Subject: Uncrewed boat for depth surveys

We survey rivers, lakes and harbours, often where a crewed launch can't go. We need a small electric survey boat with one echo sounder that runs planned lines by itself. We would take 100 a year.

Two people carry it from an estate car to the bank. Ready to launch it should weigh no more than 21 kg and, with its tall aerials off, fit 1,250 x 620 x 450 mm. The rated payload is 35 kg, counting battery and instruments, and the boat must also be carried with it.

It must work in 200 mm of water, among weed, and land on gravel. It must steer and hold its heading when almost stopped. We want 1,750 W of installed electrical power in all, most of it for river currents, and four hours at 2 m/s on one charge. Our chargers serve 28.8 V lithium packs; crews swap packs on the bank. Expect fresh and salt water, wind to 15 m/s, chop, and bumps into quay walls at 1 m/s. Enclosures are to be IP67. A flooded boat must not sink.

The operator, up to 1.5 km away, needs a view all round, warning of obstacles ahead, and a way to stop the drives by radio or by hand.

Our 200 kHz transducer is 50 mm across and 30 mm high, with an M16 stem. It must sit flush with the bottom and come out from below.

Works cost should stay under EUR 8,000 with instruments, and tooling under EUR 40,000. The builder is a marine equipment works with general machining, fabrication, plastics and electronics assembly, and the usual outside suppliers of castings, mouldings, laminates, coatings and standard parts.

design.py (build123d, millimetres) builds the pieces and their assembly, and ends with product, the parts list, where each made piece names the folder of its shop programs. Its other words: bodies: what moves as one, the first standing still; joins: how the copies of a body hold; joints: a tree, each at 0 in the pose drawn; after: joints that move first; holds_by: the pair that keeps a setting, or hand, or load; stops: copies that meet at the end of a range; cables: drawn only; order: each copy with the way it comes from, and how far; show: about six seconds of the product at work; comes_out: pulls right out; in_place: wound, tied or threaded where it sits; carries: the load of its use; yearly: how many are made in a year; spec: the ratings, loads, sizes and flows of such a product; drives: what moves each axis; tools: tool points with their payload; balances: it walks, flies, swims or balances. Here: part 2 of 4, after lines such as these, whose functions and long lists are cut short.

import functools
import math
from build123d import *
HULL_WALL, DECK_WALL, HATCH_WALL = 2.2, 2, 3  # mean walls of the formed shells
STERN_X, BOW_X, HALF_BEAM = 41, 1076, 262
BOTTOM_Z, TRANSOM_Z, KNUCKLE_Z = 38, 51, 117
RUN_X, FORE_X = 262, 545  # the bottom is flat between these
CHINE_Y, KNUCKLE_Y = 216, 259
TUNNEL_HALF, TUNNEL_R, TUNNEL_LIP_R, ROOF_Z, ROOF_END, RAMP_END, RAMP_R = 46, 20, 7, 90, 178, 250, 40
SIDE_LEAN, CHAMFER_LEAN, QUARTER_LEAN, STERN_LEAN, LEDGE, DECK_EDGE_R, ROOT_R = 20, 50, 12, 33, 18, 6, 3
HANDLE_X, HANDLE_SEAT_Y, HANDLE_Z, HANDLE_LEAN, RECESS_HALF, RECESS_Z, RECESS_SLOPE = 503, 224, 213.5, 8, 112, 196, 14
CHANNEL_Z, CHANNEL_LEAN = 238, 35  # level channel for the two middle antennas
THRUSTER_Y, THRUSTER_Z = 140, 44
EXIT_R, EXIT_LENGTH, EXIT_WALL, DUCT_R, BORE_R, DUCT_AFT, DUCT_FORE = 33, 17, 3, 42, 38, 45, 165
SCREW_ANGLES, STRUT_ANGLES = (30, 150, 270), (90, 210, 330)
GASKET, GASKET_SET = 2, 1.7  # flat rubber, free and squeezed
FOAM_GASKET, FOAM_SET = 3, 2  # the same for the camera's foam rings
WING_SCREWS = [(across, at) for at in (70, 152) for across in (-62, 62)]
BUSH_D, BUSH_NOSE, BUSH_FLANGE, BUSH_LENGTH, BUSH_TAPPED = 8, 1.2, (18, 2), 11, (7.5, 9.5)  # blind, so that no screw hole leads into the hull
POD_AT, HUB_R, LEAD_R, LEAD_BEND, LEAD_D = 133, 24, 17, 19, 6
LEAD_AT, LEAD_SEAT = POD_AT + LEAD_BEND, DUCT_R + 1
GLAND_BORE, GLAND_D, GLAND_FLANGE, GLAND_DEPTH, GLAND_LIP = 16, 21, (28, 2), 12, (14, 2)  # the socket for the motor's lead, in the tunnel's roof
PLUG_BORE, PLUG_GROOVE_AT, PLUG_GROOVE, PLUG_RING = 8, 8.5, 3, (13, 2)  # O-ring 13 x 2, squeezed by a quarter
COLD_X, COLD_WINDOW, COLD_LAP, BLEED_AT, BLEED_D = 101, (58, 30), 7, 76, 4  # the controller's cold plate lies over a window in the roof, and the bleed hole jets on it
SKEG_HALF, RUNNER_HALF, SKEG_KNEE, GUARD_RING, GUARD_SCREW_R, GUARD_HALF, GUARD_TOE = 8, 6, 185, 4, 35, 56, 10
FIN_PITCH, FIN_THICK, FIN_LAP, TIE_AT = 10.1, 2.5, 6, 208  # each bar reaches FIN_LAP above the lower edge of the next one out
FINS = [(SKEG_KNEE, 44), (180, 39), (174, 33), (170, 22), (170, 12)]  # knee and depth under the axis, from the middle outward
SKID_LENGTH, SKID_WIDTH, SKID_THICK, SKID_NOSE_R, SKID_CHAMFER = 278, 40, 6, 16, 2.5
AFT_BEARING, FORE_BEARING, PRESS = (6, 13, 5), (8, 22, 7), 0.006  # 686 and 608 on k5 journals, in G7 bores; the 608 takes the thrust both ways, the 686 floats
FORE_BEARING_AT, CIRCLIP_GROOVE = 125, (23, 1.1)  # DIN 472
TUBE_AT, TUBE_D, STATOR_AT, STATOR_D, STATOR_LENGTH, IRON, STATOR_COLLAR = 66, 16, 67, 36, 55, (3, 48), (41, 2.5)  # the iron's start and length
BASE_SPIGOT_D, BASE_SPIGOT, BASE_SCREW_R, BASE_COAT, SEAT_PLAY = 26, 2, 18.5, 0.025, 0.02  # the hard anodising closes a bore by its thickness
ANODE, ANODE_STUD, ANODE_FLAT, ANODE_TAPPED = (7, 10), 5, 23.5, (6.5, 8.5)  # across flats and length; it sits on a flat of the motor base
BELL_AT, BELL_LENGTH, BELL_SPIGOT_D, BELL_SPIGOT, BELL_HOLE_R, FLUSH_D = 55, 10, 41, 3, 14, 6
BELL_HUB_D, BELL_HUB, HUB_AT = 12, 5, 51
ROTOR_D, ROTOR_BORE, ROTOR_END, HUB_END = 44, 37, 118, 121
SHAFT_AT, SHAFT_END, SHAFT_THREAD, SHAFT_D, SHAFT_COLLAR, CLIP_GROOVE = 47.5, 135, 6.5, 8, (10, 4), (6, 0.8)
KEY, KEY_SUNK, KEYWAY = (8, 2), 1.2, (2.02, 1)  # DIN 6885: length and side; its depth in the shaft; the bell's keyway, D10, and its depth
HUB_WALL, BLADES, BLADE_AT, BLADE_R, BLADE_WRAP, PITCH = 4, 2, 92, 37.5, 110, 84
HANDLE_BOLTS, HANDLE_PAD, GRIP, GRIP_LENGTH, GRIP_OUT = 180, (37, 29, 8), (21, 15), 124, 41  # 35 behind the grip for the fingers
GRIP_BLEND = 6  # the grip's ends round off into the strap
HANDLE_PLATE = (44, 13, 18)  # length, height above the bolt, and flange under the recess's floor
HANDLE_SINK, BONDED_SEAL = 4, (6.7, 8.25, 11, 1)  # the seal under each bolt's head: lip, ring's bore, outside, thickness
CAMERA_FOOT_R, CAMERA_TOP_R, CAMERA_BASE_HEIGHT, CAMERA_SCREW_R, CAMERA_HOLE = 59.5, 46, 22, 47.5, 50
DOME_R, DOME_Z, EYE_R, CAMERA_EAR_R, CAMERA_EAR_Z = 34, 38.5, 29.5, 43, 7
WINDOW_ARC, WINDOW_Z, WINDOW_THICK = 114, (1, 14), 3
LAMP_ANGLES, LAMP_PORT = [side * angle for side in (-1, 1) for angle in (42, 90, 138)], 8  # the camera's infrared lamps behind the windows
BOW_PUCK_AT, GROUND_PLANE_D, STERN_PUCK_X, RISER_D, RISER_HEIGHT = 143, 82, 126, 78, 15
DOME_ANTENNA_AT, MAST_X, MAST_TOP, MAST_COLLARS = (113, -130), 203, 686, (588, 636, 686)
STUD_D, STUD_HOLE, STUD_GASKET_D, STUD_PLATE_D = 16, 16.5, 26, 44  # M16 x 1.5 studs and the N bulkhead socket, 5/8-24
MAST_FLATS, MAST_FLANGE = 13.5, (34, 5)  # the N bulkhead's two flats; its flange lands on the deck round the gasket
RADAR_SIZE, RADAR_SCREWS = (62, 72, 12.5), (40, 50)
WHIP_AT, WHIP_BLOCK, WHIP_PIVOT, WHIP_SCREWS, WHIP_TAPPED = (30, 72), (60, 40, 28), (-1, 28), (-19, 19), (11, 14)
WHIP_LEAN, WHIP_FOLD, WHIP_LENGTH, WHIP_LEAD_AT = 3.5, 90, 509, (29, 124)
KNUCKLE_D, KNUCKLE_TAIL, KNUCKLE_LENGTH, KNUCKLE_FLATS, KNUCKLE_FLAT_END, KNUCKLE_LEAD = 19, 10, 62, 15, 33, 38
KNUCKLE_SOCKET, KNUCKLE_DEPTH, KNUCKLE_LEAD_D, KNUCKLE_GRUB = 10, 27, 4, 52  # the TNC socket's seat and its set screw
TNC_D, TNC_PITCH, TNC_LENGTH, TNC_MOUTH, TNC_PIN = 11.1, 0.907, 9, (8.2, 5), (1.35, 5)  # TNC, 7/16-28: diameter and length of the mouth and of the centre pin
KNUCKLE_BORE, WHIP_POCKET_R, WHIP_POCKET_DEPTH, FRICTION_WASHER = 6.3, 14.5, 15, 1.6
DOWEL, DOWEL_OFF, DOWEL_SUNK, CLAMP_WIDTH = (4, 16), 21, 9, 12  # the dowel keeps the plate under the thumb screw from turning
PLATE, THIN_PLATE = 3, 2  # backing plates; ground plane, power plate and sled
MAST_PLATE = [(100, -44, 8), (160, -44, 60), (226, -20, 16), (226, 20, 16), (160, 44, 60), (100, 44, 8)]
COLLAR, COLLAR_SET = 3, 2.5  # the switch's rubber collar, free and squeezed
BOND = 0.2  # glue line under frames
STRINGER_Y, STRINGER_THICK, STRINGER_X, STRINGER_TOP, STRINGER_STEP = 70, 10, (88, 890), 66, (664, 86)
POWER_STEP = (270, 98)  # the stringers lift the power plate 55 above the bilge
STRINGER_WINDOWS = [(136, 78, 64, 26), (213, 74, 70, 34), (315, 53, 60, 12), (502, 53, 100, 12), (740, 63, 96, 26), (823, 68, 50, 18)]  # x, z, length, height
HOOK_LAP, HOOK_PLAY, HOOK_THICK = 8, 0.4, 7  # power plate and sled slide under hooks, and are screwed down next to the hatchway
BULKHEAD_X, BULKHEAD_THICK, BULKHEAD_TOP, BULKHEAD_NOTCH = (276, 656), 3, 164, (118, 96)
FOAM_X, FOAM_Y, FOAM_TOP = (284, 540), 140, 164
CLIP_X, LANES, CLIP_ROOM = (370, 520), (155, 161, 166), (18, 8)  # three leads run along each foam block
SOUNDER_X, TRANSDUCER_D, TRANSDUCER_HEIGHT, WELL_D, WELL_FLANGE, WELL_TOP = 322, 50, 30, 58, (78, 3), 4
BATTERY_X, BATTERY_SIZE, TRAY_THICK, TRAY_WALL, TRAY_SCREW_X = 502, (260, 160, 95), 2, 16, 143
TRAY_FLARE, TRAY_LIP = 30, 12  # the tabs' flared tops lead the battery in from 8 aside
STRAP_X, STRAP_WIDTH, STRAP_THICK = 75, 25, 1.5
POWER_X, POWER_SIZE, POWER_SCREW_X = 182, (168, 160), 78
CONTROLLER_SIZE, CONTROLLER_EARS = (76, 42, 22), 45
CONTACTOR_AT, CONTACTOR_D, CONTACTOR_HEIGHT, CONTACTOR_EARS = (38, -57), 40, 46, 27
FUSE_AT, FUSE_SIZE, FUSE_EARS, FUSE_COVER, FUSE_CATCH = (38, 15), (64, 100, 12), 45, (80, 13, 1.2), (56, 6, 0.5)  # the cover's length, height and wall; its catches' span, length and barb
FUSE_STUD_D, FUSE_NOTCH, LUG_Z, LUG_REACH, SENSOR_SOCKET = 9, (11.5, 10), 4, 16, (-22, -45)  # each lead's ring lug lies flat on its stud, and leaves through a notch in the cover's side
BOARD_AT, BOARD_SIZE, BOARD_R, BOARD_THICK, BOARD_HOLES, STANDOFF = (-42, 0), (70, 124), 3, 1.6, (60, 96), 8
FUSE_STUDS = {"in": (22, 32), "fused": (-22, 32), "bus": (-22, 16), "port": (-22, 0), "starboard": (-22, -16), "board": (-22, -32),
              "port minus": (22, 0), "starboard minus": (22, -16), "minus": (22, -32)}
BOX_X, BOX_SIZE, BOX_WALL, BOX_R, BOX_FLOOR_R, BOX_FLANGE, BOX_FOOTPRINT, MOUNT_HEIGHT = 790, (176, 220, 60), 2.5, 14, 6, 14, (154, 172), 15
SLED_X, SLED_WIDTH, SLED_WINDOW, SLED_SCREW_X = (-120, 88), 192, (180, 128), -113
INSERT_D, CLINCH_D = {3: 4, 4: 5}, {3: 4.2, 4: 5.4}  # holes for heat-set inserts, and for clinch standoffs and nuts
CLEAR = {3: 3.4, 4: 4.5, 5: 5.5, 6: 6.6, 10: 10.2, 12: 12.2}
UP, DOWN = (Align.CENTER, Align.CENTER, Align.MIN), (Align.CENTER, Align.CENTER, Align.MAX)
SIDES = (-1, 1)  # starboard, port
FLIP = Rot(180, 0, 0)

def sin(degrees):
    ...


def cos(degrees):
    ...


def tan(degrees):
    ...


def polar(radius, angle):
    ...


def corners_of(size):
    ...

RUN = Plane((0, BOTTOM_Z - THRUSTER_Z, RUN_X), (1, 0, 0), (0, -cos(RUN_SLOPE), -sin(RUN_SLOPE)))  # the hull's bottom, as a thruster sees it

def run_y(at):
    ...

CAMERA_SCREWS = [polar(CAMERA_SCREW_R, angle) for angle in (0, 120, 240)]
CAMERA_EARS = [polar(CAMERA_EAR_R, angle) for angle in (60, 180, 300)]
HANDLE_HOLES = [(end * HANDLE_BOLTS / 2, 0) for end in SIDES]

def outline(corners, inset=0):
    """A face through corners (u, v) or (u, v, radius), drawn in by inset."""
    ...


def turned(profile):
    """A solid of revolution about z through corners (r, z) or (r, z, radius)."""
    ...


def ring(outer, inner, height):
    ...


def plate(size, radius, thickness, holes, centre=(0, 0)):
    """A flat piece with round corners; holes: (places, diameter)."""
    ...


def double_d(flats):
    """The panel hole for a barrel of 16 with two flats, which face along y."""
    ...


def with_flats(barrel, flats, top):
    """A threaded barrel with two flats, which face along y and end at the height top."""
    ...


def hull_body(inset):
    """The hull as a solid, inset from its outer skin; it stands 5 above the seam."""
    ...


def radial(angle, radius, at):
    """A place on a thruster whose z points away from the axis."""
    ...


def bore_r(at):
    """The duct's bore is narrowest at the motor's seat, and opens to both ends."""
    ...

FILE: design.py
def make_guard():
    """Weed guard: ten bars and a frame shut the whole intake, from the duct's mouth to the skid."""
    sole, toe, reach = BOTTOM_Z - SKID_THICK - THRUSTER_Z, RUN_X - 0.5, (len(FINS) - 0.5) * FIN_PITCH + FIN_THICK / 2
    tops = [(knee, depth - FIN_LAP) for knee, depth in FINS[1:-1]] + [(TIE_AT, 0)] * 2
    tie = []
    with BuildPart() as guard:
        for k, ((knee, depth), (top_knee, top)) in enumerate(zip(FINS, tops)):
            across = (k + 0.5) * FIN_PITCH
            with BuildSketch(*[Plane.ZY.offset(side * across) for side in SIDES]):
                add(outline([(DUCT_FORE, -depth), (knee, -depth), (toe, sole), (toe, sole + FIN_LAP), (top_knee, -top), (DUCT_FORE, -top)]))
            extrude(amount=FIN_THICK / 2, both=True)
            tie.append((across, min(-top + (top + sole + FIN_LAP) * (TIE_AT - top_knee) / (toe - top_knee), sole + FIN_LAP)))
        with BuildSketch(Plane.XY.offset(TIE_AT)):  # keeps the bars from being spread
            upper = [(-x, y) for x, y in tie[::-1]] + tie
            add(outline([*upper, *[(x, y - 4) for x, y in upper[::-1]]]))
        extrude(amount=4)
        with BuildSketch(Plane.ZY):  # runner, in line with the skeg
            add(outline([(DUCT_FORE, -THRUSTER_Z), (SKEG_KNEE, -THRUSTER_Z), (toe, sole), (toe, sole + 3), (SKEG_KNEE, 3 - THRUSTER_Z), (DUCT_FORE, -BORE_R - 1)]))
        extrude(amount=RUNNER_HALF, both=True)
        with Locations((0, sole, toe)):
            Box(2 * reach, SKID_THICK + 1, GUARD_TOE, align=(Align.CENTER, Align.MIN, Align.MAX))
        with Locations(*[(side * (reach + BORE_R + 1) / 2, sole, DUCT_FORE) for side in SIDES]):  # ties the outer bars to the ring
            Box(reach - BORE_R - 1, -sole, GUARD_RING, align=(Align.CENTER, Align.MIN, Align.MIN))
        with BuildSketch(Plane.ZY):  # frame over the tunnel's lips
            add(outline([(DUCT_FORE, 0), (DUCT_FORE, run_y(DUCT_FORE) - 3), (toe, run_y(toe) - 3), (toe, 0)]))
        frame_bar = extrude(amount=(GUARD_HALF - reach + 1) / 2, both=True, mode=Mode.PRIVATE)
        with Locations(*[(side * (GUARD_HALF + reach - 1) / 2, 0) for side in SIDES]):
            add(frame_bar)
        split(bisect_by=RUN.offset(0.3), keep=Keep.TOP)
        with BuildSketch(Plane.XY.offset(DUCT_FORE)):
            Circle(DUCT_R)
            Circle(bore_r(DUCT_FORE), mode=Mode.SUBTRACT)
            with Locations(*[polar(GUARD_SCREW_R, angle) for angle in STRUT_ANGLES]):
                Circle(4.2)
        extrude(amount=GUARD_RING)
        with Locations(*[(*polar(GUARD_SCREW_R, angle), DUCT_FORE + GUARD_RING) for angle in STRUT_ANGLES]):
            Hole(CLEAR[3] / 2, GUARD_RING)
    return guard.part


PROPELLER_AT = BELL_AT + BELL_HUB


def propeller(hand):
    """Two blades on a hollow hub that slips over the rotor; its origin is the face that bears on the bell."""
    bore, length, skirt = ROTOR_D / 2 + 0.2, HUB_END - PROPELLER_AT, HUB_AT - PROPELLER_AT
    with BuildPart() as blade:
        for t in (k / 4 for k in range(-4, 5)):  # radial sections along the helix, thin at both edges
            angle, full = t * BLADE_WRAP / 2, 1 - t * t
            z, tip = BLADE_AT - PROPELLER_AT + PITCH * angle / 360, BLADE_R - 9 * t**4
            root, edge = (1.4 + 3 * full) / 2, (1.1 + 0.6 * full) / 2
            with BuildSketch(Plane.XZ.rotated((0, 0, hand * angle))):
                Polygon((HUB_R - 1, z - root), (tip, z - edge), (tip, z + edge), (HUB_R - 1, z + root), align=None)
        loft()
    with BuildPart() as part:
        add(turned([(7, -HUB_WALL), (HUB_R - 3, -HUB_WALL), (HUB_R - 3, skirt), (HUB_R, skirt, 2), (HUB_R, length), (bore + 0.6, length), (bore, length - 0.6), (bore, 0), (7, 0)]))
        with PolarLocations(0, BLADES):
            add(blade.part)
        with PolarLocations(BELL_HOLE_R, 2):
            Hole(CLEAR[3] / 2, HUB_WALL)
        with PolarLocations(BELL_HOLE_R, 2, 90):  # cooling water leaves the motor here
            Hole(FLUSH_D / 2, HUB_WALL)
    return part.part


def make_right_propeller():
    return propeller(1)


def make_left_propeller():
    return propeller(-1)


BASE_LENGTH, BASE_FACE, STATOR_STOP, FORE_SEAT = (x - TUBE_AT for x in (POD_AT + BASE_SPIGOT, POD_AT, STATOR_AT + STATOR_LENGTH, FORE_BEARING_AT))
AFT_SEAT_R, FORE_SEAT_R = ((bearing[1] + BASE_COAT + SEAT_PLAY) / 2 for bearing in (AFT_BEARING, FORE_BEARING))  # G7 once anodised
TUBE_R, CIRCLIP_AT = TUBE_D / 2 - 0.03, FORE_BEARING_AT + FORE_BEARING[2]
ANODE_SEAT = radial(STRUT_ANGLES[1], ANODE_FLAT, (STATOR_STOP + BASE_FACE) / 2)  # in the lee of a strut
BASE_OUTSIDE = [(TUBE_R - 0.4, 0), (TUBE_R, 0.4), (TUBE_R, STATOR_STOP), (HUB_R - 0.5, STATOR_STOP), (HUB_R, STATOR_STOP + 0.5),
                (HUB_R, BASE_FACE), (BASE_SPIGOT_D / 2, BASE_FACE), (BASE_SPIGOT_D / 2, BASE_LENGTH - 0.5), (BASE_SPIGOT_D / 2 - 0.5, BASE_LENGTH)]
BASE_INSIDE = [(AFT_SEAT_R, 0), (AFT_SEAT_R, FORE_SEAT - 1.5), (AFT_SEAT_R + 0.5, FORE_SEAT - 1), (FORE_SEAT_R - 1.5, FORE_SEAT - 1), (FORE_SEAT_R - 1.5, FORE_SEAT),
               (FORE_SEAT_R, FORE_SEAT), (FORE_SEAT_R, BASE_LENGTH - 0.3), (FORE_SEAT_R + 0.3, BASE_LENGTH)]


def make_motor_base():
    """Bearing tube and flange; the shaft slides in from fore with both bearings on it, and the stator is bonded on the tube.
    Seats and groove are anodised with the rest and take barrier paste; only the threads are bare, and one of them carries the zinc anode."""
    with BuildPart() as base:
        add(turned(BASE_OUTSIDE + BASE_INSIDE[::-1]))
        with Locations((0, 0, CIRCLIP_AT - TUBE_AT)):
            Cylinder(CIRCLIP_GROOVE[0] / 2, CIRCLIP_GROOVE[1], align=UP, mode=Mode.SUBTRACT)
        with Locations((0, 0, BASE_FACE)):
            with Locations(*[polar(BASE_SCREW_R, angle) for angle in SCREW_ANGLES]):
                Hole(3 / 2, BASE_FACE - STATOR_STOP)  # M3
            with Locations((0, LEAD_R)):
                Hole(LEAD_D / 2 + 0.5, BASE_FACE - STATOR_STOP)
        with Locations(ANODE_SEAT):
            Box(HUB_R, HUB_R, 1, align=UP, mode=Mode.SUBTRACT)
            Hole(2, ANODE_TAPPED[0])  # M4
            Hole(1.65, ANODE_TAPPED[1])
    return base.part


def make_anode():
    with BuildPart() as anode:
        add(hexagon(*ANODE))
        Cylinder(2, ANODE_STUD, align=DOWN)
    return anode.part


BELL_STEP, BELL_SPIGOT_R, BELL_BORE = BELL_LENGTH - BELL_SPIGOT, BELL_SPIGOT_D / 2 - 0.02, AFT_BEARING[0]
BELL_AFT = [(BELL_HUB_D / 2 - 0.3, 0), (BELL_HUB_D / 2, 0.3), (BELL_HUB_D / 2, BELL_HUB), (ROTOR_D / 2 - 0.3, BELL_HUB), (ROTOR_D / 2, BELL_HUB + 0.3)]
BELL_FORE = [(ROTOR_D / 2, BELL_STEP), (BELL_SPIGOT_R, BELL_STEP), (BELL_SPIGOT_R, BELL_LENGTH - 0.5), (BELL_SPIGOT_R - 0.5, BELL_LENGTH)]


def make_rotor_bell():
    """Of the same steel as shaft, key and nut, so that its wet bore forms no couple with them."""
    with BuildPart() as bell:
        add(turned([(BELL_BORE / 2, 0), *BELL_AFT, *BELL_FORE, (BELL_BORE / 2, BELL_LENGTH)]))
        Box(BELL_BORE / 2 + KEYWAY[1], KEYWAY[0], BELL_LENGTH, align=(Align.MIN, Align.CENTER, Align.MIN), mode=Mode.SUBTRACT)
        with PolarLocations(BELL_HOLE_R, 2):
            Hole(3 / 2)  # M3
        with PolarLocations(BELL_HOLE_R, 2, 90):
            Hole(FLUSH_D / 2)
    return bell.part


SHAFT_LENGTH, AFT_JOURNAL, FORE_JOURNAL, GROOVE_AT = (x - SHAFT_AT for x in (SHAFT_END, TUBE_AT, FORE_BEARING_AT, CIRCLIP_AT))
RELIEF, SEAT_R = (3.8, 1.5), BELL_BORE / 2 - 0.01  # thread relief: diameter, width
SEAT_AT, SHOULDER_AT, AFT_R, FORE_R = SHAFT_THREAD + RELIEF[1], AFT_JOURNAL + AFT_BEARING[2], (AFT_BEARING[0] + PRESS) / 2, (FORE_BEARING[0] + PRESS) / 2
SHAFT_AFT = [(1.9, 0), (2.5, 0.6), (2.5, SEAT_AT), (SEAT_R - 0.2, SEAT_AT), (SEAT_R, SEAT_AT + 0.2), (SEAT_R, AFT_JOURNAL - 0.8), (AFT_R, AFT_JOURNAL - 0.5), (AFT_R, SHOULDER_AT)]
SHAFT_MIDDLE = [(SHAFT_D / 2, SHOULDER_AT), (SHAFT_D / 2, FORE_JOURNAL - SHAFT_COLLAR[1]), (SHAFT_COLLAR[0] / 2, FORE_JOURNAL - SHAFT_COLLAR[1]), (SHAFT_COLLAR[0] / 2, FORE_JOURNAL)]
SHAFT_FORE = [(FORE_R, FORE_JOURNAL), (FORE_R, SHAFT_LENGTH - 0.4), (FORE_R - 0.4, SHAFT_LENGTH)]
KEY_SEAT = Pos(BELL_BORE / 2 - KEY_SUNK, 0, BELL_AT + BELL_LENGTH / 2 + 0.5 - SHAFT_AT) * Rot(0, 90, 0)


def make_shaft():
    with BuildPart() as shaft:
        add(turned([(0, 0), *SHAFT_AFT, *SHAFT_MIDDLE, *SHAFT_FORE, (0, SHAFT_LENGTH)]))
        for at, (d, width) in ((SHAFT_THREAD, RELIEF), (GROOVE_AT, CLIP_GROOVE)):  # M5 relief, and the groove of a DIN 6799 clip
            with Locations((0, 0, at)):
                add(ring(SHAFT_COLLAR[0], d, width), mode=Mode.SUBTRACT)
        with BuildSketch(KEY_SEAT):
            SlotOverall(*KEY)
        extrude(amount=KEY[1], mode=Mode.SUBTRACT)
    return shaft.part


def make_key():
    with BuildPart() as key:
        with BuildSketch():
            SlotOverall(*KEY)
        extrude(amount=KEY[1])
        chamfer(key.edges().group_by(Axis.Z)[0] + key.edges().group_by(Axis.Z)[-1], 0.2)
    return key.part


def make_stator():
    """Twelve wound teeth, potted in epoxy; the lead leaves the potted collar beyond the rotor's end, straight into the base's flange."""
    r, bore, (start, length), (collar, thick) = STATOR_D / 2, TUBE_D / 2, IRON, STATOR_COLLAR
    with BuildPart() as stator:
        add(turned([(bore, 0), (r - 1.5, 0, 2), (r - 1.5, start), (r, start), (r, start + length), (r - 1.5, start + length),
                    (r - 1.5, STATOR_LENGTH - thick), (collar / 2, STATOR_LENGTH - thick), (collar / 2, STATOR_LENGTH), (bore, STATOR_LENGTH)]))
        with Locations((0, 0, start)), PolarLocations(r, 12):
            Box(2, 1.6, length, align=UP, mode=Mode.SUBTRACT)
    return stator.part


def make_magnet_ring():
    """An iron ring lined with fourteen magnets."""
    length = ROTOR_END - BELL_AT - BELL_STEP
    with BuildPart() as rotor:
        add(ring(ROTOR_D, BELL_SPIGOT_D, length))
        with BuildSketch(Plane.XY.offset(length - IRON[1])):
            Circle(BELL_SPIGOT_D / 2)
            Circle(ROTOR_BORE / 2, mode=Mode.SUBTRACT)
            with PolarLocations(ROTOR_BORE / 2, 14):
                Rectangle(6, 1.2, mode=Mode.SUBTRACT)
        extrude(amount=IRON[1])
    return rotor.part


def make_clip():
    with BuildPart() as clip:
        add(ring(12, CLIP_GROOVE[0], 0.7))
        with Locations((5, 0)):
            Box(10, 5.3, 2, mode=Mode.SUBTRACT)
    return clip.part


BUSH = [(BUSH_D / 2 - BUSH_NOSE, -BUSH_NOSE), (BUSH_D / 2, 0), (BUSH_D / 2, HULL_WALL), (BUSH_FLANGE[0] / 2, HULL_WALL), (BUSH_FLANGE[0] / 2, HULL_WALL + BUSH_FLANGE[1]),
        (BUSH_D / 2, HULL_WALL + BUSH_FLANGE[1]), (BUSH_D / 2, BUSH_LENGTH - 0.5), (BUSH_D / 2 - 0.5, BUSH_LENGTH)]


def make_hull_bush():
    """Bonded through the bottom; its nose locates the duct's wing, which a screw from outside draws hard against the hull."""
    with BuildPart() as bush:
        add(turned([(0, -BUSH_NOSE), *BUSH, (0, BUSH_LENGTH)]))
        with Locations(Pos(0, 0, -BUSH_NOSE) * FLIP):
            Hole(2, BUSH_TAPPED[0])  # M4
            Hole(1.65, BUSH_TAPPED[1])
    return bush.part


GLAND_HEIGHT = GLAND_DEPTH + GLAND_LIP[1]
GLAND_OUTSIDE = [(GLAND_D / 2 - 0.4, 0), (GLAND_D / 2, 0.4), (GLAND_D / 2, HULL_WALL), (GLAND_FLANGE[0] / 2, HULL_WALL), (GLAND_FLANGE[0] / 2, HULL_WALL + GLAND_FLANGE[1]),
                 (GLAND_D / 2, HULL_WALL + GLAND_FLANGE[1]), (GLAND_D / 2, GLAND_HEIGHT - 0.5), (GLAND_D / 2 - 0.5, GLAND_HEIGHT)]
GLAND_INSIDE = [(GLAND_BORE / 2 + 0.8, 0), (GLAND_BORE / 2, 2), (GLAND_BORE / 2, GLAND_DEPTH), (GLAND_LIP[0] / 2, GLAND_DEPTH), (GLAND_LIP[0] / 2, GLAND_HEIGHT)]


def make_motor_gland():
    """Bonded through the tunnel's roof; the lead's three connectors pass its lip side by side."""
    return turned(GLAND_OUTSIDE + GLAND_INSIDE[::-1])


PLUG_R, PLUG_LENGTH = GLAND_BORE / 2 - 0.06, ROOF_Z - THRUSTER_Z - LEAD_SEAT + GLAND_DEPTH - 0.5
PLUG = [(PLUG_R, 0), (PLUG_R, PLUG_LENGTH - 0.5), (PLUG_R - 0.5, PLUG_LENGTH)]


def make_lead_plug():
    """The motor's three cores are potted in its bore, each by itself."""
    with BuildPart() as plug:
        add(turned([(PLUG_BORE / 2, 0), *PLUG, (PLUG_BORE / 2, PLUG_LENGTH)]))
        with Locations((0, 0, PLUG_GROOVE_AT)):
            add(ring(GLAND_BORE, PLUG_RING[0], PLUG_GROOVE), mode=Mode.SUBTRACT)
    return plug.part


CONTROLLER_SCREWS = [(end * CONTROLLER_EARS, 0) for end in SIDES]


def make_cold_plate():
    """Bonded over the roof's window, with the water under it and a controller on top; x runs across the boat."""
    port = [(COLD_WINDOW[1] / 2 + COLD_LAP + 2, -COLD_WINDOW[0] / 2 - COLD_LAP, 6), (CONTROLLER_EARS + 8, -8, 6)]
    half_outline = port + [(x, -y, r) for x, y, r in port[::-1]]
    with BuildPart() as cold:
        with BuildSketch():
            add(outline(half_outline + [(-x, -y, r) for x, y, r in half_outline]))
            with Locations(*CONTROLLER_SCREWS):
                Circle(CLINCH_D[4] / 2, mode=Mode.SUBTRACT)
        extrude(amount=PLATE)
    return cold.part


# ================================================================ Deck fittings
def make_handle():
    length, width, thick = HANDLE_PAD
    inner = HANDLE_BOLTS / 2 - length / 2 - 2
    with BuildPart() as grip:
        with BuildSketch(Plane.YZ):
            with Locations((0, GRIP_OUT)):
                SlotOverall(*GRIP)
        extrude(amount=GRIP_LENGTH / 2, both=True)
        fillet(grip.edges().group_by(Axis.X)[0] + grip.edges().group_by(Axis.X)[-1], GRIP_BLEND)
    with BuildPart() as handle:
        for end in SIDES:
            with BuildSketch():
                add(outline([(end * inner, -width / 2, 3), (end * (inner + length), -width / 2, 10), (end * (inner + length), width / 2, 10), (end * inner, width / 2, 3)]))
            extrude(amount=thick)
        fillet(handle.edges().group_by(Axis.Z)[-1], 2)
        with BuildSketch(Plane.XZ):  # strap
            half = [(inner + 10, 1), (inner + 10, thick - 1), (inner + 1, GRIP_OUT + 4, 10)]
            under = [(inner - 5, GRIP_OUT - 4, 4), (inner + 1, 1)]
            add(outline([*half, *[(-c[0], *c[1:]) for c in half[::-1] + under[::-1]], *under]))
        extrude(amount=8, both=True)
        add(grip.part)
        with Locations(*[(x, y, thick) for x, y in HANDLE_HOLES]):
            CounterBoreHole(CLEAR[6] / 2, 5.8, HANDLE_SINK)
    return handle.part


def make_handle_gasket():
    return plate([side - 6 for side in HANDLE_PAD[:2]], 7, GASKET, [([(0, 0)], CLEAR[6])])


def make_bonded_seal_lip():
    lip, bore, _, thick = BONDED_SEAL
    return turned([(lip / 2, -0.15), (bore / 2 - 0.4, -0.15), (bore / 2, 0), (bore / 2, thick), (bore / 2 - 0.4, thick + 0.15), (lip / 2, thick + 0.15)])


HANDLE_BEND, HANDLE_BEND_R = 90 - HANDLE_LEAN - RECESS_SLOPE, DECK_EDGE_R + DECK_WALL
HANDLE_ROOT = (HANDLE_Z - RECESS_Z) * cos(RECESS_SLOPE) / sin(HANDLE_BEND) - DECK_EDGE_R * tan(HANDLE_BEND / 2)  # from the bolt down to the bend


def handle_plate_face():
    length, height, _ = HANDLE_PLATE
    with BuildSketch() as face:
        add(outline([(-length / 2, -HANDLE_ROOT), (length / 2, -HANDLE_ROOT), (length / 2, height, 5), (-length / 2, height, 5)]))
        Circle(CLEAR[6] / 2, mode=Mode.SUBTRACT)
    return face.sketch


def handle_plate_flange():
    length, _, flange = HANDLE_PLATE
    return outline([(-length / 2, 0), (-length / 2, -flange, 5), (length / 2, -flange, 5), (length / 2, 0)])


def make_handle_plate():
    """Bonded round the corner of the recess, it leads the handle's moment into the deck's side."""
    bend = Axis((0, -HANDLE_ROOT, PLATE + HANDLE_BEND_R), (-1, 0, 0))
    with BuildPart() as backing:
        extrude(handle_plate_face(), amount=PLATE)
        with BuildSketch(Plane.XZ.offset(HANDLE_ROOT)):
            Rectangle(HANDLE_PLATE[0], PLATE, align=(Align.CENTER, Align.MIN))
        revolve(axis=bend, revolution_arc=HANDLE_BEND)
        extrude((Pos(0, -HANDLE_ROOT) * handle_plate_flange()).rotate(bend, HANDLE_BEND), amount=PLATE)
    return backing.part


def camera_cone(z):
    return CAMERA_FOOT_R - (CAMERA_FOOT_R - CAMERA_TOP_R) * z / CAMERA_BASE_HEIGHT


def window(play):
    """The infrared window on the camera base's port side, with play all round."""
    low, high, arc = WINDOW_Z[0] - play, WINDOW_Z[1] + play, WINDOW_ARC + 2 * play
    with BuildPart() as part:
        with BuildSketch(Plane.XZ.rotated((0, 0, 90 - arc / 2))):
            Polygon((camera_cone(low) - WINDOW_THICK, low), (camera_cone(low) + 5 * play, low), (camera_cone(high) + 5 * play, high), (camera_cone(high) - WINDOW_THICK, high), align=None)
        revolve(axis=Axis.Z, revolution_arc=arc)
    return part.part


def make_camera_window():
    """Dyed black, and clear to the infrared."""
    return window(0)


LAMPS = [radial(angle, DOME_R + 5, sum(WINDOW_Z) / 2) for angle in LAMP_ANGLES]


def make_camera_base():
    lip = CAMERA_BASE_HEIGHT - 2.5
    with BuildPart() as base:
        add(turned([(CAMERA_FOOT_R - 6, 0), (CAMERA_FOOT_R, 0), (CAMERA_TOP_R, CAMERA_BASE_HEIGHT, 2), (DOME_R + 0.3, CAMERA_BASE_HEIGHT), (DOME_R + 0.3, lip), (camera_cone(lip) - 5, lip)]))
        for x, y in CAMERA_SCREWS:  # bosses, which stand on the deck and set the gasket's squeeze
            with Locations((x, y, -FOAM_SET)):
                Cylinder(4.5, 8 + FOAM_SET, align=UP)
                Cylinder(INSERT_D[4] / 2, 7, align=UP, mode=Mode.SUBTRACT)
        for x, y in CAMERA_EARS:  # bosses for the camera's ears
            with Locations((x, y, CAMERA_EAR_Z)):
                Cylinder(3.6, lip - CAMERA_EAR_Z + 0.5, align=UP)
                Cylinder(1.15, 9, align=UP, mode=Mode.SUBTRACT)
        with PolarLocations(0, 2):
            add(window(0.2), mode=Mode.SUBTRACT)
        with Locations(*LAMPS):
            Cylinder(LAMP_PORT / 2, CAMERA_FOOT_R - DOME_R, align=UP, mode=Mode.SUBTRACT)
    return base.part


DOME_SEAT, DOME_FLANGE_R, TURRET_Z = CAMERA_BASE_HEIGHT - 4.5 - FOAM_SET, DOME_R + 5, 5


def make_camera_gasket():
    return ring(2 * CAMERA_FOOT_R - 1, 2 * CAMERA_FOOT_R - 12, FOAM_GASKET)


def make_dome_gasket():
    return ring(2 * DOME_FLANGE_R, 2 * DOME_R + 0.6, FOAM_GASKET)  # between the dome's flange and the base's lip


def make_camera_plate():
    """Keeps the deck flat under the camera's gasket."""
    with BuildPart() as backing:
        add(ring(2 * CAMERA_SCREW_R + 15, 2 * CAMERA_SCREW_R - 14, PLATE))
        with Locations(*CAMERA_SCREWS):
            Hole(CLEAR[4] / 2)
    return backing.part


def make_camera_body():
    """The fixed cup of the pan and tilt camera, with the pan motor under it and six infrared lamps round it."""
    with BuildPart() as body:
        add(turned([(0, -26), (21, -26, 2), (21, 1.5), (DOME_FLANGE_R, 1.5), (DOME_FLANGE_R, DOME_SEAT), (DOME_R - 1.5, DOME_SEAT), (DOME_R - 1.5, TURRET_Z - 0.5),
                    (9, TURRET_Z - 0.5), (9, TURRET_Z), (6.05, TURRET_Z), (6.05, -10), (0, -10)]))
        with BuildSketch(Plane.XY.offset(CAMERA_EAR_Z - 2)):
            with PolarLocations(CAMERA_EAR_R - 2, 3, 60):
                Rectangle(12, 8)
            with Locations(*CAMERA_EARS):
                Circle(1.6, mode=Mode.SUBTRACT)
        extrude(amount=2)
        with Locations(*LAMPS):
            add(turned([(0, -1), (2.5, -1), (2.5, 7, 2.4), (0, 7)]))
    return body.part


def make_camera_dome():
    with BuildPart() as dome:
        with BuildSketch(Plane.XZ):
            with BuildLine():
                Polyline((DOME_R - 1.5, DOME_Z), (DOME_R - 1.5, DOME_SEAT), (DOME_FLANGE_R, DOME_SEAT), (DOME_FLANGE_R, DOME_SEAT + 2), (DOME_R, DOME_SEAT + 2), (DOME_R, DOME_Z))
                CenterArc((0, DOME_Z), DOME_R, 0, 90)
                CenterArc((0, DOME_Z), DOME_R - 1.5, 0, 90)
                Line((0, DOME_Z + DOME_R - 1.5), (0, DOME_Z + DOME_R))
            make_face()
        revolve(axis=Axis.Z)
    return dome.part


EYE_HALF = 24.5


def make_camera_turret():
    with BuildPart() as turret:
        add(turned([(0, -9), (6, -9), (6, TURRET_Z), (31, TURRET_Z), (31, DOME_Z - 12), (29.8, DOME_Z - 12), (29.8, TURRET_Z + 3), (0, TURRET_Z + 3)]))
        for side in SIDES:  # yoke arms with the tilt pins
            with BuildSketch(Plane.XZ.offset(side * (EYE_HALF + 0.2))):
                with Locations((0, (TURRET_Z + DOME_Z + 14) / 2)):
                    SlotOverall(DOME_Z + 12 - TURRET_Z, 13, rotation=90)
            extrude(amount=side * 4)
            with Locations(Location((0, side * (EYE_HALF - 1), DOME_Z), (90, 0, 0))):
                Cylinder(3, 6)
    return turret.part


def make_camera_eye():
    with BuildPart() as eye:
        Sphere(EYE_R)
        Box(2 * EYE_R - 3, 2 * EYE_HALF, 3 * EYE_R, mode=Mode.INTERSECT)
        with Locations(*[Location((0, side * EYE_HALF, 0), (90, 0, 0)) for side in SIDES]):
            Hole(3.05, 4.5)
        with Locations(Location((EYE_R - 1.5, 0, 0), (0, 90, 0))):  # lens
            CounterSinkHole(5, 8, 5)
    return eye.part


def stud(length):
    """The corners of a hollow M16 stud under an antenna's foot, and of the recess for its gasket."""
    r, gasket = STUD_D / 2, STUD_GASKET_D / 2 + 1
    return [(0, -length + 6), (3, -length + 6), (3, -length), (r - 0.8, -length), (r, -length + 0.8), (r, GASKET_SET), (gasket, GASKET_SET), (gasket, 0)]


def make_stud_gasket():
    return ring(STUD_GASKET_D, STUD_HOLE, GASKET)


def make_stud_plate():
    return ring(STUD_PLATE_D, STUD_HOLE, PLATE)  # spreads a nut's load under the deck

def make_mast_plate():
    """Bonded under the channel, it leads the mast's bending into the channel's walls and keeps its socket from turning."""
    with BuildPart() as backing:
        with BuildSketch():
            add(outline(MAST_PLATE))
            with Locations((STERN_PUCK_X, 0)):
                Circle(STUD_HOLE / 2, mode=Mode.SUBTRACT)
            with Locations((MAST_X, 0)):
                add(double_d(MAST_FLATS), mode=Mode.SUBTRACT)
        extrude(amount=PLATE)
    return backing.part


def make_penetrator_gasket():
    return ring(16, CLEAR[10], GASKET)


def make_ground_plane():
    return ring(GROUND_PLANE_D, STUD_HOLE, THIN_PLATE)


def make_bow_puck_base():
    return turned([*stud(17), (27, 0), (28, 8), (0, 8)])


def make_bow_puck_radome():
    return turned([(0, 0), (29, 0), (29, 14, 4), (0, 15)])


RISER = [(STUD_HOLE / 2, 0), (RISER_D / 2, 0), (RISER_D / 2, RISER_HEIGHT - 1), (RISER_D / 2 - 1, RISER_HEIGHT), (STUD_HOLE / 2, RISER_HEIGHT)]


def make_riser():
    return turned(RISER)


def make_stern_puck():
    return turned([*stud(30), (36.5, 0), (36.5, 11, 1.5), (31, 11), (31, 23.5, 4), (0, 24)])


def make_dome_antenna():
    return turned([*stud(15), (28, 0), (28, 10, 1.5), (19.5, 10), (19.5, 46, 19.4), (0, 46)])


def make_mast_socket():
    """N bulkhead socket; its rim lands hard on the deck and sets the gasket's squeeze."""
    (flange, height), r = MAST_FLANGE, STUD_D / 2
    return with_flats(turned([*stud(13), (flange / 2, 0), (flange / 2, height, 1), (r, height), (r, height + 12), (4, height + 12), (4, height + 4), (0, height + 4)]), MAST_FLATS, GASKET_SET)


def make_mast():
    foot = CHANNEL_Z + MAST_FLANGE[1]
    steps = [corner for z in MAST_COLLARS for corner in ((9.5, z - foot - 17), (11, z - foot - 17), (11, z - foot), (9.5, z - foot))]
    return turned([(STUD_D / 2, 0), (11, 0), (11, 349 - foot), (9.5, 349 - foot), *steps[:-1], (0, MAST_TOP - foot), (0, 13), (STUD_D / 2, 13)])


def make_radar():
    with BuildPart() as radar:
        with BuildSketch():
            RectangleRounded(*RADAR_SIZE[:2], 4)
        extrude(amount=RADAR_SIZE[2])
        with BuildSketch(Plane.XY.offset(RADAR_SIZE[2])):  # radome
            RectangleRounded(RADAR_SIZE[0] - 8, RADAR_SIZE[1] - 8, 3)
        extrude(amount=4)
        fillet(radar.edges().group_by(Axis.Z)[-1], 1.5)
        Cylinder(6, 14, align=DOWN)  # socket
        with Locations(*corners_of(RADAR_SCREWS)):
            Hole(2, 8)  # M4
    return radar.part


RADAR_HOLES = [(corners_of(RADAR_SCREWS), CLEAR[4]), ([(0, 0)], STUD_HOLE)]


def make_radar_gasket():
    return plate([side - 2 for side in RADAR_SIZE[:2]], 3, GASKET, RADAR_HOLES)


def make_radar_plate():
    return plate([side + 14 for side in RADAR_SCREWS], 5, PLATE, RADAR_HOLES)


def make_switch_body():
    return turned([(0, -34), (10, -34), (10, -14), (11, -14), (11, COLLAR_SET), (20, COLLAR_SET), (20, 7), (18, 8), (18, 44, 4), (9, 46), (9, 49), (5.05, 49), (5.05, 31), (0, 31)])


def make_switch_knob():
    with BuildPart() as knob:
        add(turned([(0, 35), (5, 35), (5, 53), (13.5, 53, 2), (13.5, 69, 5), (0, 69)]))
        with Locations((0, 0, 61)), PolarLocations(14.3, 12):
            Cylinder(1.6, 20, mode=Mode.SUBTRACT)
        with Locations((0, 0, 69)):  # the tethered key goes in here to release the stop
            Hole(4.1, 8)
    return knob.part


def make_switch_key():
    """The switch's red rubber collar, which seals it and tethers its key."""
    with BuildPart() as key:
        add(ring(47, 22.2, COLLAR))
        with BuildSketch(Plane.XZ):
            Polygon((-23, 1), (-23, 2.5), (-47, 10), (-47, 8.5), align=None)
        extrude(amount=2.5, both=True)
        with Locations(Location((-45, 0, 9.5), (0, -98, 0))):
            add(turned([(0, 0), (4, 0, 1), (4, 4), (5.5, 4, 1), (5.5, 19, 1), (4, 19), (4, 26, 1.5), (0, 26)]))
    return key.part


WHIP_UP = 180 - STERN_LEAN - 90 - WHIP_LEAN  # the whip's angle from the stern face's normal


def whip_pocket():
    """The fan in which the knuckle swings; its two walls are the stops."""
    with BuildSketch() as fan:
        with Locations(WHIP_PIVOT):
            Circle(WHIP_POCKET_R)
        for angle in (WHIP_UP, WHIP_UP - WHIP_FOLD / 2, WHIP_UP - WHIP_FOLD):
            with Locations(Location(WHIP_PIVOT, -angle)):
                Rectangle(KNUCKLE_D + 0.1, KNUCKLE_LENGTH, align=(Align.CENTER, Align.MIN))
    return fan.sketch


def whip_outline():
    half, height = WHIP_BLOCK[0] / 2, WHIP_BLOCK[1]
    return outline([(-half, 0), (half, 0), (half, height, 2), (-half, height, 2)])


DOWEL_SEAT = Pos(WHIP_PIVOT[0], WHIP_PIVOT[1] - DOWEL_OFF, -WHIP_BLOCK[2] / 2) * FLIP


def make_whip_bracket():
    """x runs up the stern face, y away from it, and z to starboard; the pocket opens to port."""
    width = WHIP_BLOCK[2]
    with BuildPart() as bracket:
        with BuildSketch(Plane.XY.offset(-width / 2)):
            add(whip_outline())
        extrude(amount=width)
        with BuildSketch(Plane.XY.offset(-width / 2)):
            add(whip_pocket())
        extrude(amount=WHIP_POCKET_DEPTH, mode=Mode.SUBTRACT)
        with Locations(WHIP_PIVOT):
            Hole(3)  # M6
        with Locations(DOWEL_SEAT):
            Hole(DOWEL[0] / 2, DOWEL_SUNK + 2)
        with Locations(*[Location((x, 0, 0), (90, 0, 0)) for x in WHIP_SCREWS]):
            Hole(2.5, WHIP_TAPPED[0])  # M5
            Hole(2.1, WHIP_TAPPED[1])
    return bracket.part


def make_clamp_plate():
    """Lies between the thumb screw and the outer washer, so that the whip cannot turn the screw."""
    with BuildPart() as clamp:
        with BuildSketch():
            with Locations((0, DOWEL_OFF / 2)):
                SlotCenterToCenter(DOWEL_OFF, CLAMP_WIDTH, rotation=90)
            Circle(KNUCKLE_BORE / 2, mode=Mode.SUBTRACT)
            with Locations((0, DOWEL_OFF)):
                Circle(DOWEL[0] / 2 + 0.15, mode=Mode.SUBTRACT)
        extrude(amount=THIN_PLATE)
    return clamp.part


KNUCKLE = [(KNUCKLE_D / 2 - 0.5, -KNUCKLE_TAIL), (KNUCKLE_D / 2, 0.5 - KNUCKLE_TAIL), (KNUCKLE_D / 2, KNUCKLE_LENGTH - 0.5), (KNUCKLE_D / 2 - 0.5, KNUCKLE_LENGTH)]


def make_whip_knuckle():
    with BuildPart() as knuckle:
        add(turned([(0, -KNUCKLE_TAIL), *KNUCKLE, (0, KNUCKLE_LENGTH)]))
        for side in SIDES:
            with Locations((0, side * (KNUCKLE_FLATS + KNUCKLE_D) / 2, KNUCKLE_FLAT_END)):
                Box(2 * KNUCKLE_D, KNUCKLE_D, KNUCKLE_LENGTH, align=DOWN, mode=Mode.SUBTRACT)
        with Locations(Rot(90, 0, 0)):
            Hole(KNUCKLE_BORE / 2)
        with Locations((0, 0, KNUCKLE_LENGTH)):
            Hole(KNUCKLE_SOCKET / 2, KNUCKLE_DEPTH)
        with Locations(Location((0, KNUCKLE_D / 2, KNUCKLE_GRUB), (90, 0, 0))):
            Hole(2, KNUCKLE_D / 2)  # M4
        with Locations(Location((0, KNUCKLE_D / 2, KNUCKLE_LEAD), (90, 0, 0))):  # way out for the coaxial lead
            Hole(KNUCKLE_LEAD_D / 2, KNUCKLE_D / 2)
    return knuckle.part


CONTACT_R, CONTACT_FLAT, GRUB_LENGTH, MMCX = KNUCKLE_SOCKET / 2 - 0.05, 4.4, 5, (2.4, 3)  # the side socket's bore and depth
INSULATOR = [(2.05, -15), (2.05, TNC_LENGTH - TNC_MOUTH[1])]


def make_whip_contact():
    """The shell of the TNC socket, which carries the screen; the set screw on its flat turns its MMCX socket to the cross hole."""
    mouth = [(TNC_MOUTH[0] / 2, TNC_LENGTH), (TNC_MOUTH[0] / 2, TNC_LENGTH - TNC_MOUTH[1]), *INSULATOR[::-1], (0, INSULATOR[0][1])]
    with BuildPart() as contact:
        add(turned([(0, 1 - KNUCKLE_DEPTH), (CONTACT_R - 0.4, 1 - KNUCKLE_DEPTH), (CONTACT_R, 1.4 - KNUCKLE_DEPTH), (CONTACT_R, 0), (TNC_D / 2, 0), (TNC_D / 2, TNC_LENGTH), *mouth]))
        with Locations((0, CONTACT_R, KNUCKLE_GRUB - KNUCKLE_LENGTH)):
            Box(KNUCKLE_SOCKET, 2 * (CONTACT_R - CONTACT_FLAT), 5, mode=Mode.SUBTRACT)
        with Locations(Location((0, CONTACT_R, KNUCKLE_LEAD - KNUCKLE_LENGTH), (-90, 0, 0))):
            Hole(MMCX[0] / 2, MMCX[1] + 0.2)
    return contact.part


def make_whip_insulator():
    """The socket's PTFE core, round the centre contact that takes the whip's pin; the line on to the MMCX socket is inside the unit."""
    nose, bore, floor = TNC_MOUTH[0] / 2 - 1.75, TNC_PIN[0] / 2, TNC_LENGTH - TNC_PIN[1]
    return turned([(0, INSULATOR[0][1]), *INSULATOR, (nose, INSULATOR[1][1]), (nose, TNC_LENGTH - 0.2), (bore, TNC_LENGTH - 0.2), (bore, floor), (0, floor)])


def make_contact_screw():
    with BuildPart() as grub:
        add(turned([(0, -GRUB_LENGTH), (1.25, -GRUB_LENGTH), (2, 0.75 - GRUB_LENGTH), (2, 0), (0, 0)]))
        with Locations((0, 0, -2)):
            add(hexagon(2, 2), mode=Mode.SUBTRACT)
    return grub.part


def make_whip_plug():
    """On the lead's end; it goes in through the cross hole once the contact is seated."""
    return turned([(0, -MMCX[1]), (MMCX[0] / 2, -MMCX[1]), (MMCX[0] / 2, 0), (1.75, 0), (1.75, 2), (0, 2)])


def make_grommet():
    r = KNUCKLE_LEAD_D / 2
    return turned([(1.3, -3), (r, -3), (r + 0.15, -2.4), (r + 0.15, 0), (r + 1.2, 0), (r + 1.2, 1.5, 0.8), (1.3, 1.5)])


def make_whip():
    cap = WHIP_LENGTH - 22
    (pin, length), floor = TNC_PIN, TNC_LENGTH + 0.5
    plug = [(0, floor - length), (pin / 2, floor - length), (pin / 2, floor), (TNC_D / 2, floor), (TNC_D / 2, 0)]  # its skirt lands on the knuckle
    return turned([*plug, (8, 0), (8, 40, 1), (5.5, 40), (5, cap), (7, cap), (7, WHIP_LENGTH, 2), (0, WHIP_LENGTH)])


WHIP_HOLES = [([(x, 0) for x in WHIP_SCREWS], CLEAR[5])]


def make_whip_gasket():
    return plate((WHIP_BLOCK[0], WHIP_BLOCK[2]), 2, GASKET, WHIP_HOLES)


def make_whip_plate():
    return plate((WHIP_BLOCK[0] - 6, 2 * WHIP_BLOCK[2]), 5, PLATE, WHIP_HOLES)


# ================================================================ Frames and what they carry
FLOOR_Z = BOTTOM_Z + HULL_WALL
STRINGER_INSERTS = [(POWER_X + POWER_SCREW_X, POWER_STEP[1]), *((BATTERY_X + end * TRAY_SCREW_X, STRINGER_TOP) for end in SIDES), (BOX_X + SLED_SCREW_X, STRINGER_STEP[1])]
INSERT_DEPTH = 11


def inside_of_hull(cut):
    """The hull's inside on a plane, less the glue line."""
    with BuildPart() as room:
        add(hull_body(HULL_WALL + BOND))
        faces = section(section_by=cut, mode=Mode.PRIVATE).faces()
    face = cut.to_local_coords(faces[0])
    return face if face.normal_at().Z > 0 else -face


def hook(edge, back, seat):
    """The corners of a hook, from its back over to the seat; a plate's edge lies under it."""
    way, low = math.copysign(1, edge - back), seat + THIN_PLATE + HOOK_PLAY
    throat, tip = edge - way * HOOK_PLAY, edge + way * HOOK_LAP
    return [(back, low + HOOK_THICK, 3), (tip, low + HOOK_THICK, 2), (tip, low + 1.5), (tip - way * 3, low), (throat, low), (throat, seat)]


def make_stringer():
    (aft, fore), (step, high), (riser, shelf) = STRINGER_X, STRINGER_STEP, POWER_STEP
    with BuildPart() as stringer:
        with BuildSketch():
            add(outline([(aft, 0), (fore, 0), *hook(BOX_X + SLED_X[1], fore, high), (step, high, 3), (step, STRINGER_TOP, 2),
                         (riser, STRINGER_TOP, 2), (riser, shelf, 3), *hook(POWER_X - POWER_SIZE[0] / 2, aft, shelf)[::-1]]))
            add(inside_of_hull(Plane.XZ.offset(STRINGER_Y + STRINGER_THICK / 2)), mode=Mode.INTERSECT)
            with Locations(*[(BATTERY_X + end * STRAP_X, STRINGER_TOP) for end in SIDES]):  # the straps pass under the tray
                RectangleRounded(STRAP_WIDTH + 5, 8, 2, mode=Mode.SUBTRACT)
            with Locations((RUN_X - 20, FLOOR_Z + 2), (BULKHEAD_X[1] - 40, FLOOR_Z + 2)):  # limber holes
                Circle(8, mode=Mode.SUBTRACT)
            with Locations((WING_SCREWS[-1][1], THRUSTER_Z + run_y(WING_SCREWS[-1][1]))):  # arch over a hull bush
                Circle(BUSH_LENGTH + 2, mode=Mode.SUBTRACT)
            for x, z, length, height in STRINGER_WINDOWS:
                with Locations((x, z)):
                    SlotOverall(length, height, mode=Mode.SUBTRACT)
        extrude(amount=STRINGER_THICK)
        with Locations(*[Location((x, z, STRINGER_THICK / 2), (-90, 0, 0)) for x, z in STRINGER_INSERTS]):
            Hole(INSERT_D[4] / 2, INSERT_DEPTH)
    return stringer.part


def bulkhead(x):
    half, sill = BULKHEAD_NOTCH
    with BuildPart() as part:
        with BuildSketch():
            add(outline([(-HALF_BEAM, 0), (HALF_BEAM, 0), (HALF_BEAM, BULKHEAD_TOP), (half + 15, BULKHEAD_TOP, 8), (half, sill, 15), (-half, sill, 15), (-half - 15, BULKHEAD_TOP, 8), (-HALF_BEAM, BULKHEAD_TOP)]))
            for face in (x, x + BULKHEAD_THICK):
                add(inside_of_hull(Plane.YZ.offset(face)), mode=Mode.INTERSECT)
            with Locations(*[(side * STRINGER_Y, STRINGER_TOP) for side in SIDES]):
                Rectangle(STRINGER_THICK + 2 * BOND, STRINGER_TOP, align=(Align.CENTER, Align.MAX), mode=Mode.SUBTRACT)
            with Locations(*[(side * (half + KNUCKLE_Y) / 2, KNUCKLE_Z) for side in SIDES]):
                Circle(30, mode=Mode.SUBTRACT)
            with Locations((0, BOTTOM_Z)):  # limber hole
                Circle(12, mode=Mode.SUBTRACT)
        extrude(amount=BULKHEAD_THICK)
    return part.part


def make_aft_bulkhead():
    return bulkhead(BULKHEAD_X[0])


def make_fore_bulkhead():
    return bulkhead(BULKHEAD_X[1])


FOAM = [(FOAM_Y, FLOOR_Z), (CHINE_Y - 8, FLOOR_Z), (KNUCKLE_Y - 8, KNUCKLE_Z), (KNUCKLE_Y - 8, FOAM_TOP), (FOAM_Y, FOAM_TOP)]


def make_foam():
    with BuildPart() as foam:
        with BuildSketch(Plane.YZ):
            Polygon(*FOAM, align=None)
        extrude(amount=(FOAM_X[1] - FOAM_X[0]) / 2, both=True)
    return foam.part


def make_cable_clip():
    width, height = CLIP_ROOM
    with BuildPart() as clip:
        Box(20, width + 10, 2, align=UP)
        Box(10, width + 3, height + 3.5, align=UP)
        with Locations((0, 0, 2)):
            Box(12, width, height, align=UP, mode=Mode.SUBTRACT)
        with Locations((0, width / 2 + 1, 2)):  # gate
            Box(12, 3, 0.8, align=UP, mode=Mode.SUBTRACT)
    return clip.part


WELL_DEPTH = TRANSDUCER_HEIGHT + GASKET_SET
WELL_HEIGHT = WELL_DEPTH + WELL_TOP
WELL_OUTSIDE = [(WELL_D / 2 - 0.5, 0), (WELL_D / 2, 0.5), (WELL_D / 2, HULL_WALL), (WELL_FLANGE[0] / 2, HULL_WALL), (WELL_FLANGE[0] / 2, HULL_WALL + WELL_FLANGE[1]),
                (WELL_D / 2, HULL_WALL + WELL_FLANGE[1]), (WELL_D / 2, WELL_HEIGHT - 1), (WELL_D / 2 - 1, WELL_HEIGHT)]
WELL_INSIDE = [(TRANSDUCER_D / 2 + 0.8, 0), (TRANSDUCER_D / 2 + 0.2, 0.6), (TRANSDUCER_D / 2 + 0.2, WELL_DEPTH), (STUD_HOLE / 2, WELL_DEPTH), (STUD_HOLE / 2, WELL_HEIGHT)]


def make_well():
    return turned(WELL_OUTSIDE + WELL_INSIDE[::-1])


TRANSDUCER_STEM = WELL_HEIGHT + 12


def make_transducer():
    return turned([(0, 0), (TRANSDUCER_D / 2, 0, 1), (TRANSDUCER_D / 2, TRANSDUCER_HEIGHT, 1), (STUD_D / 2, TRANSDUCER_HEIGHT), (STUD_D / 2, TRANSDUCER_STEM), (0, TRANSDUCER_STEM)])


TRAY_SCREWS = corners_of((2 * TRAY_SCREW_X, 2 * STRINGER_Y))
TRAY_INSIDE = [side / 2 + 0.5 for side in BATTERY_SIZE[:2]]  # half the flat floor between the tabs' bends
TRAY_SIZE, TRAY_TAB, TRAY_BEND_R, TRAY_WINDOW = (2 * TRAY_SCREW_X + 16, BATTERY_SIZE[1] + 8), 90, 2, (200, 96)


def tray_base():
    """The tray's flat floor, with a relief beside each tab."""
    with BuildSketch() as base:
        RectangleRounded(*TRAY_SIZE, 5)
        for angle, inside in zip((0, 90, 180, 270), TRAY_INSIDE * 2):
            with Locations(Rot(0, 0, angle) * Pos(inside - 2, 0)):
                Rectangle(40, TRAY_TAB + 6, align=(Align.MIN, Align.CENTER), mode=Mode.SUBTRACT)
                Rectangle(2, TRAY_TAB, align=(Align.MIN, Align.CENTER))
        RectangleRounded(*TRAY_WINDOW, 12, mode=Mode.SUBTRACT)
        with Locations(*TRAY_SCREWS):
            Circle(CLEAR[4] / 2, mode=Mode.SUBTRACT)
    return base.sketch


def make_tray():
    outer = TRAY_BEND_R + TRAY_THICK
    tip = Vector(TRAY_BEND_R, TRAY_WALL) + Vector(sin(TRAY_FLARE), cos(TRAY_FLARE)) * TRAY_LIP
    tab = [(-1, 0), (outer, 0, outer), (outer, TRAY_WALL - TRAY_THICK * tan(TRAY_FLARE / 2), TRAY_BEND_R), (tip.X + TRAY_THICK * cos(TRAY_FLARE), tip.Y - TRAY_THICK * sin(TRAY_FLARE)),
           (tip.X, tip.Y), (TRAY_BEND_R, TRAY_WALL, outer), (TRAY_BEND_R, TRAY_THICK, TRAY_BEND_R), (-1, TRAY_THICK)]
    with BuildPart() as tray:
        extrude(tray_base(), amount=TRAY_THICK)
        for angle, start in zip((0, 90, 180, 270), TRAY_INSIDE * 2):
            with BuildSketch(Plane.XZ.rotated((0, 0, angle))):
                with Locations((start, 0)):
                    add(outline(tab))
            extrude(amount=TRAY_TAB / 2, both=True)
    return tray.part


BATTERY_PLUG_AT, POLE_Y = (-BATTERY_SIZE[0] / 2, 40, 66), 5.5


def make_battery():
    with BuildPart() as battery:
        Box(*BATTERY_SIZE, align=UP)
        fillet(battery.edges().filter_by(Axis.Z), 8)
        fillet(battery.edges().group_by(Axis.Z)[-1], 3)
        with BuildSketch(Plane.XY.offset(BATTERY_SIZE[2])):  # sunk grip
            RectangleRounded(100, 70, 12)
            Rectangle(100, 20, mode=Mode.SUBTRACT)
        extrude(amount=-12, mode=Mode.SUBTRACT)
        with Locations(BATTERY_PLUG_AT):  # socket
            Box(20, 22.2, 10.2, mode=Mode.SUBTRACT)
    return battery.part


def make_battery_plug():
    with BuildPart() as plug:
        with BuildSketch(Plane.XY.offset(-10)):
            add(outline([(-5, -11), (5, -11), (5, 8), (2, 11), (-2, 11), (-5, 8)]))
        extrude(amount=10)
        Box(13, 25, 20, align=UP)
        with Locations(*[(0, side * POLE_Y) for side in SIDES]):  # the two poles, into which the leads are soldered
            Hole(3.4)
    return plug.part


def make_strap():
    floor, top = TRAY_SIZE[1] / 2, TRAY_THICK + BATTERY_SIZE[2]
    loop = [(-floor, 0), (floor, 0), (floor, TRAY_THICK), (BATTERY_SIZE[1] / 2, top), (-BATTERY_SIZE[1] / 2, top), (-floor, TRAY_THICK)]
    with BuildPart() as strap:
        with BuildSketch(Plane.YZ):
            add(outline(loop, -STRAP_THICK))
            add(outline(loop), mode=Mode.SUBTRACT)
        extrude(amount=STRAP_WIDTH / 2, both=True)
        with Locations((0, 40, top + STRAP_THICK)):  # buckle
            Box(STRAP_WIDTH + 6, 30, 6, align=UP)
    return strap.part


POWER_SCREWS = [(POWER_SCREW_X, side * STRINGER_Y) for side in SIDES]
UNIT_SCREWS = [*((CONTACTOR_AT[0] + end * CONTACTOR_EARS, CONTACTOR_AT[1]) for end in SIDES), *((FUSE_AT[0], FUSE_AT[1] + end * FUSE_EARS) for end in SIDES)]
STANDOFFS = [(BOARD_AT[0] + x, BOARD_AT[1] + y) for x, y in corners_of(BOARD_HOLES)]


def make_power_plate():
    with BuildPart() as power:
        add(plate(POWER_SIZE, 6, THIN_PLATE, [(POWER_SCREWS, CLEAR[4]), (UNIT_SCREWS, CLINCH_D[4]), (STANDOFFS, CLINCH_D[3])]))
        with BuildSketch():
            with Locations(BOARD_AT):
                RectangleRounded(BOARD_HOLES[0] - 16, BOARD_SIZE[1], 10)
            with Locations(FUSE_AT):
                RectangleRounded(FUSE_SIZE[0] - 14, FUSE_SIZE[1] - 28, 10)
        extrude(amount=THIN_PLATE, mode=Mode.SUBTRACT)
    return power.part


def ears(half):
    return plate((2 * half + 12, 16), 5, PLATE, [([(end * half, 0) for end in SIDES], CLEAR[4])])


CONTROLLER_LEADS = {"motor": (-26, 0), "plus": (28, 12), "minus": (28, -12), "signal": (10, 0)}


def make_controller():
    with BuildPart() as controller:
        add(ears(CONTROLLER_EARS))
        with BuildSketch():
            RectangleRounded(*CONTROLLER_SIZE[:2], 3)
        extrude(amount=CONTROLLER_SIZE[2])
        with Locations((-8, 0, CONTROLLER_SIZE[2])), GridLocations(1, 6, 1, 7):  # cooling fins
            Box(22, 3, 4, align=DOWN, mode=Mode.SUBTRACT)
        with Locations(*[(x, y, CONTROLLER_SIZE[2]) for x, y in CONTROLLER_LEADS.values()]):  # plugs
            Box(9, 10, 6, align=UP)
    return controller.part


CONTACTOR_STUDS = {"in": (11, 0), "out": (-11, 0), "coil": (0, -13)}


def make_contactor():
    with BuildPart() as contactor:
        add(ears(CONTACTOR_EARS))
        Cylinder(CONTACTOR_D / 2, CONTACTOR_HEIGHT, align=UP)
        fillet(contactor.edges().group_by(Axis.Z)[-1], 2)
        with Locations(*[(x, y, CONTACTOR_HEIGHT) for x, y in CONTACTOR_STUDS.values()]):
            Cylinder(4, 6, align=UP)
    return contactor.part


def make_fuse_block():
    with BuildPart() as block:
        with BuildSketch():
            RectangleRounded(*FUSE_SIZE[:2], 4)
        extrude(amount=FUSE_SIZE[2])
        with Locations(*[(0, end * FUSE_EARS, FUSE_SIZE[2]) for end in SIDES]):
            CounterBoreHole(CLEAR[4] / 2, 4.3, FUSE_SIZE[2] - PLATE)
        with Locations(*[(x, y, FUSE_SIZE[2]) for x, y in FUSE_STUDS.values()]):
            Cylinder(FUSE_STUD_D / 2, 6, align=UP)
        with Locations((*SENSOR_SOCKET, FUSE_SIZE[2])):  # the current sensor's socket
            Box(10, 6, 6, align=UP)
        with Locations(*[(0, y, FUSE_SIZE[2]) for x, y in FUSE_STUDS.values() if x < 0]):  # fuses: 80 A, 2 A, two of 40 A and 5 A
            Box(28, 11, 7, align=UP)
        with Locations(*[(side * FUSE_SIZE[0] / 2, 0, FUSE_SIZE[2] - FUSE_CATCH[1] + 2) for side in SIDES]):  # for the cover's barbs
            Box(2, FUSE_CATCH[0] + 0.2, 2.5, align=DOWN, mode=Mode.SUBTRACT)
    return block.part
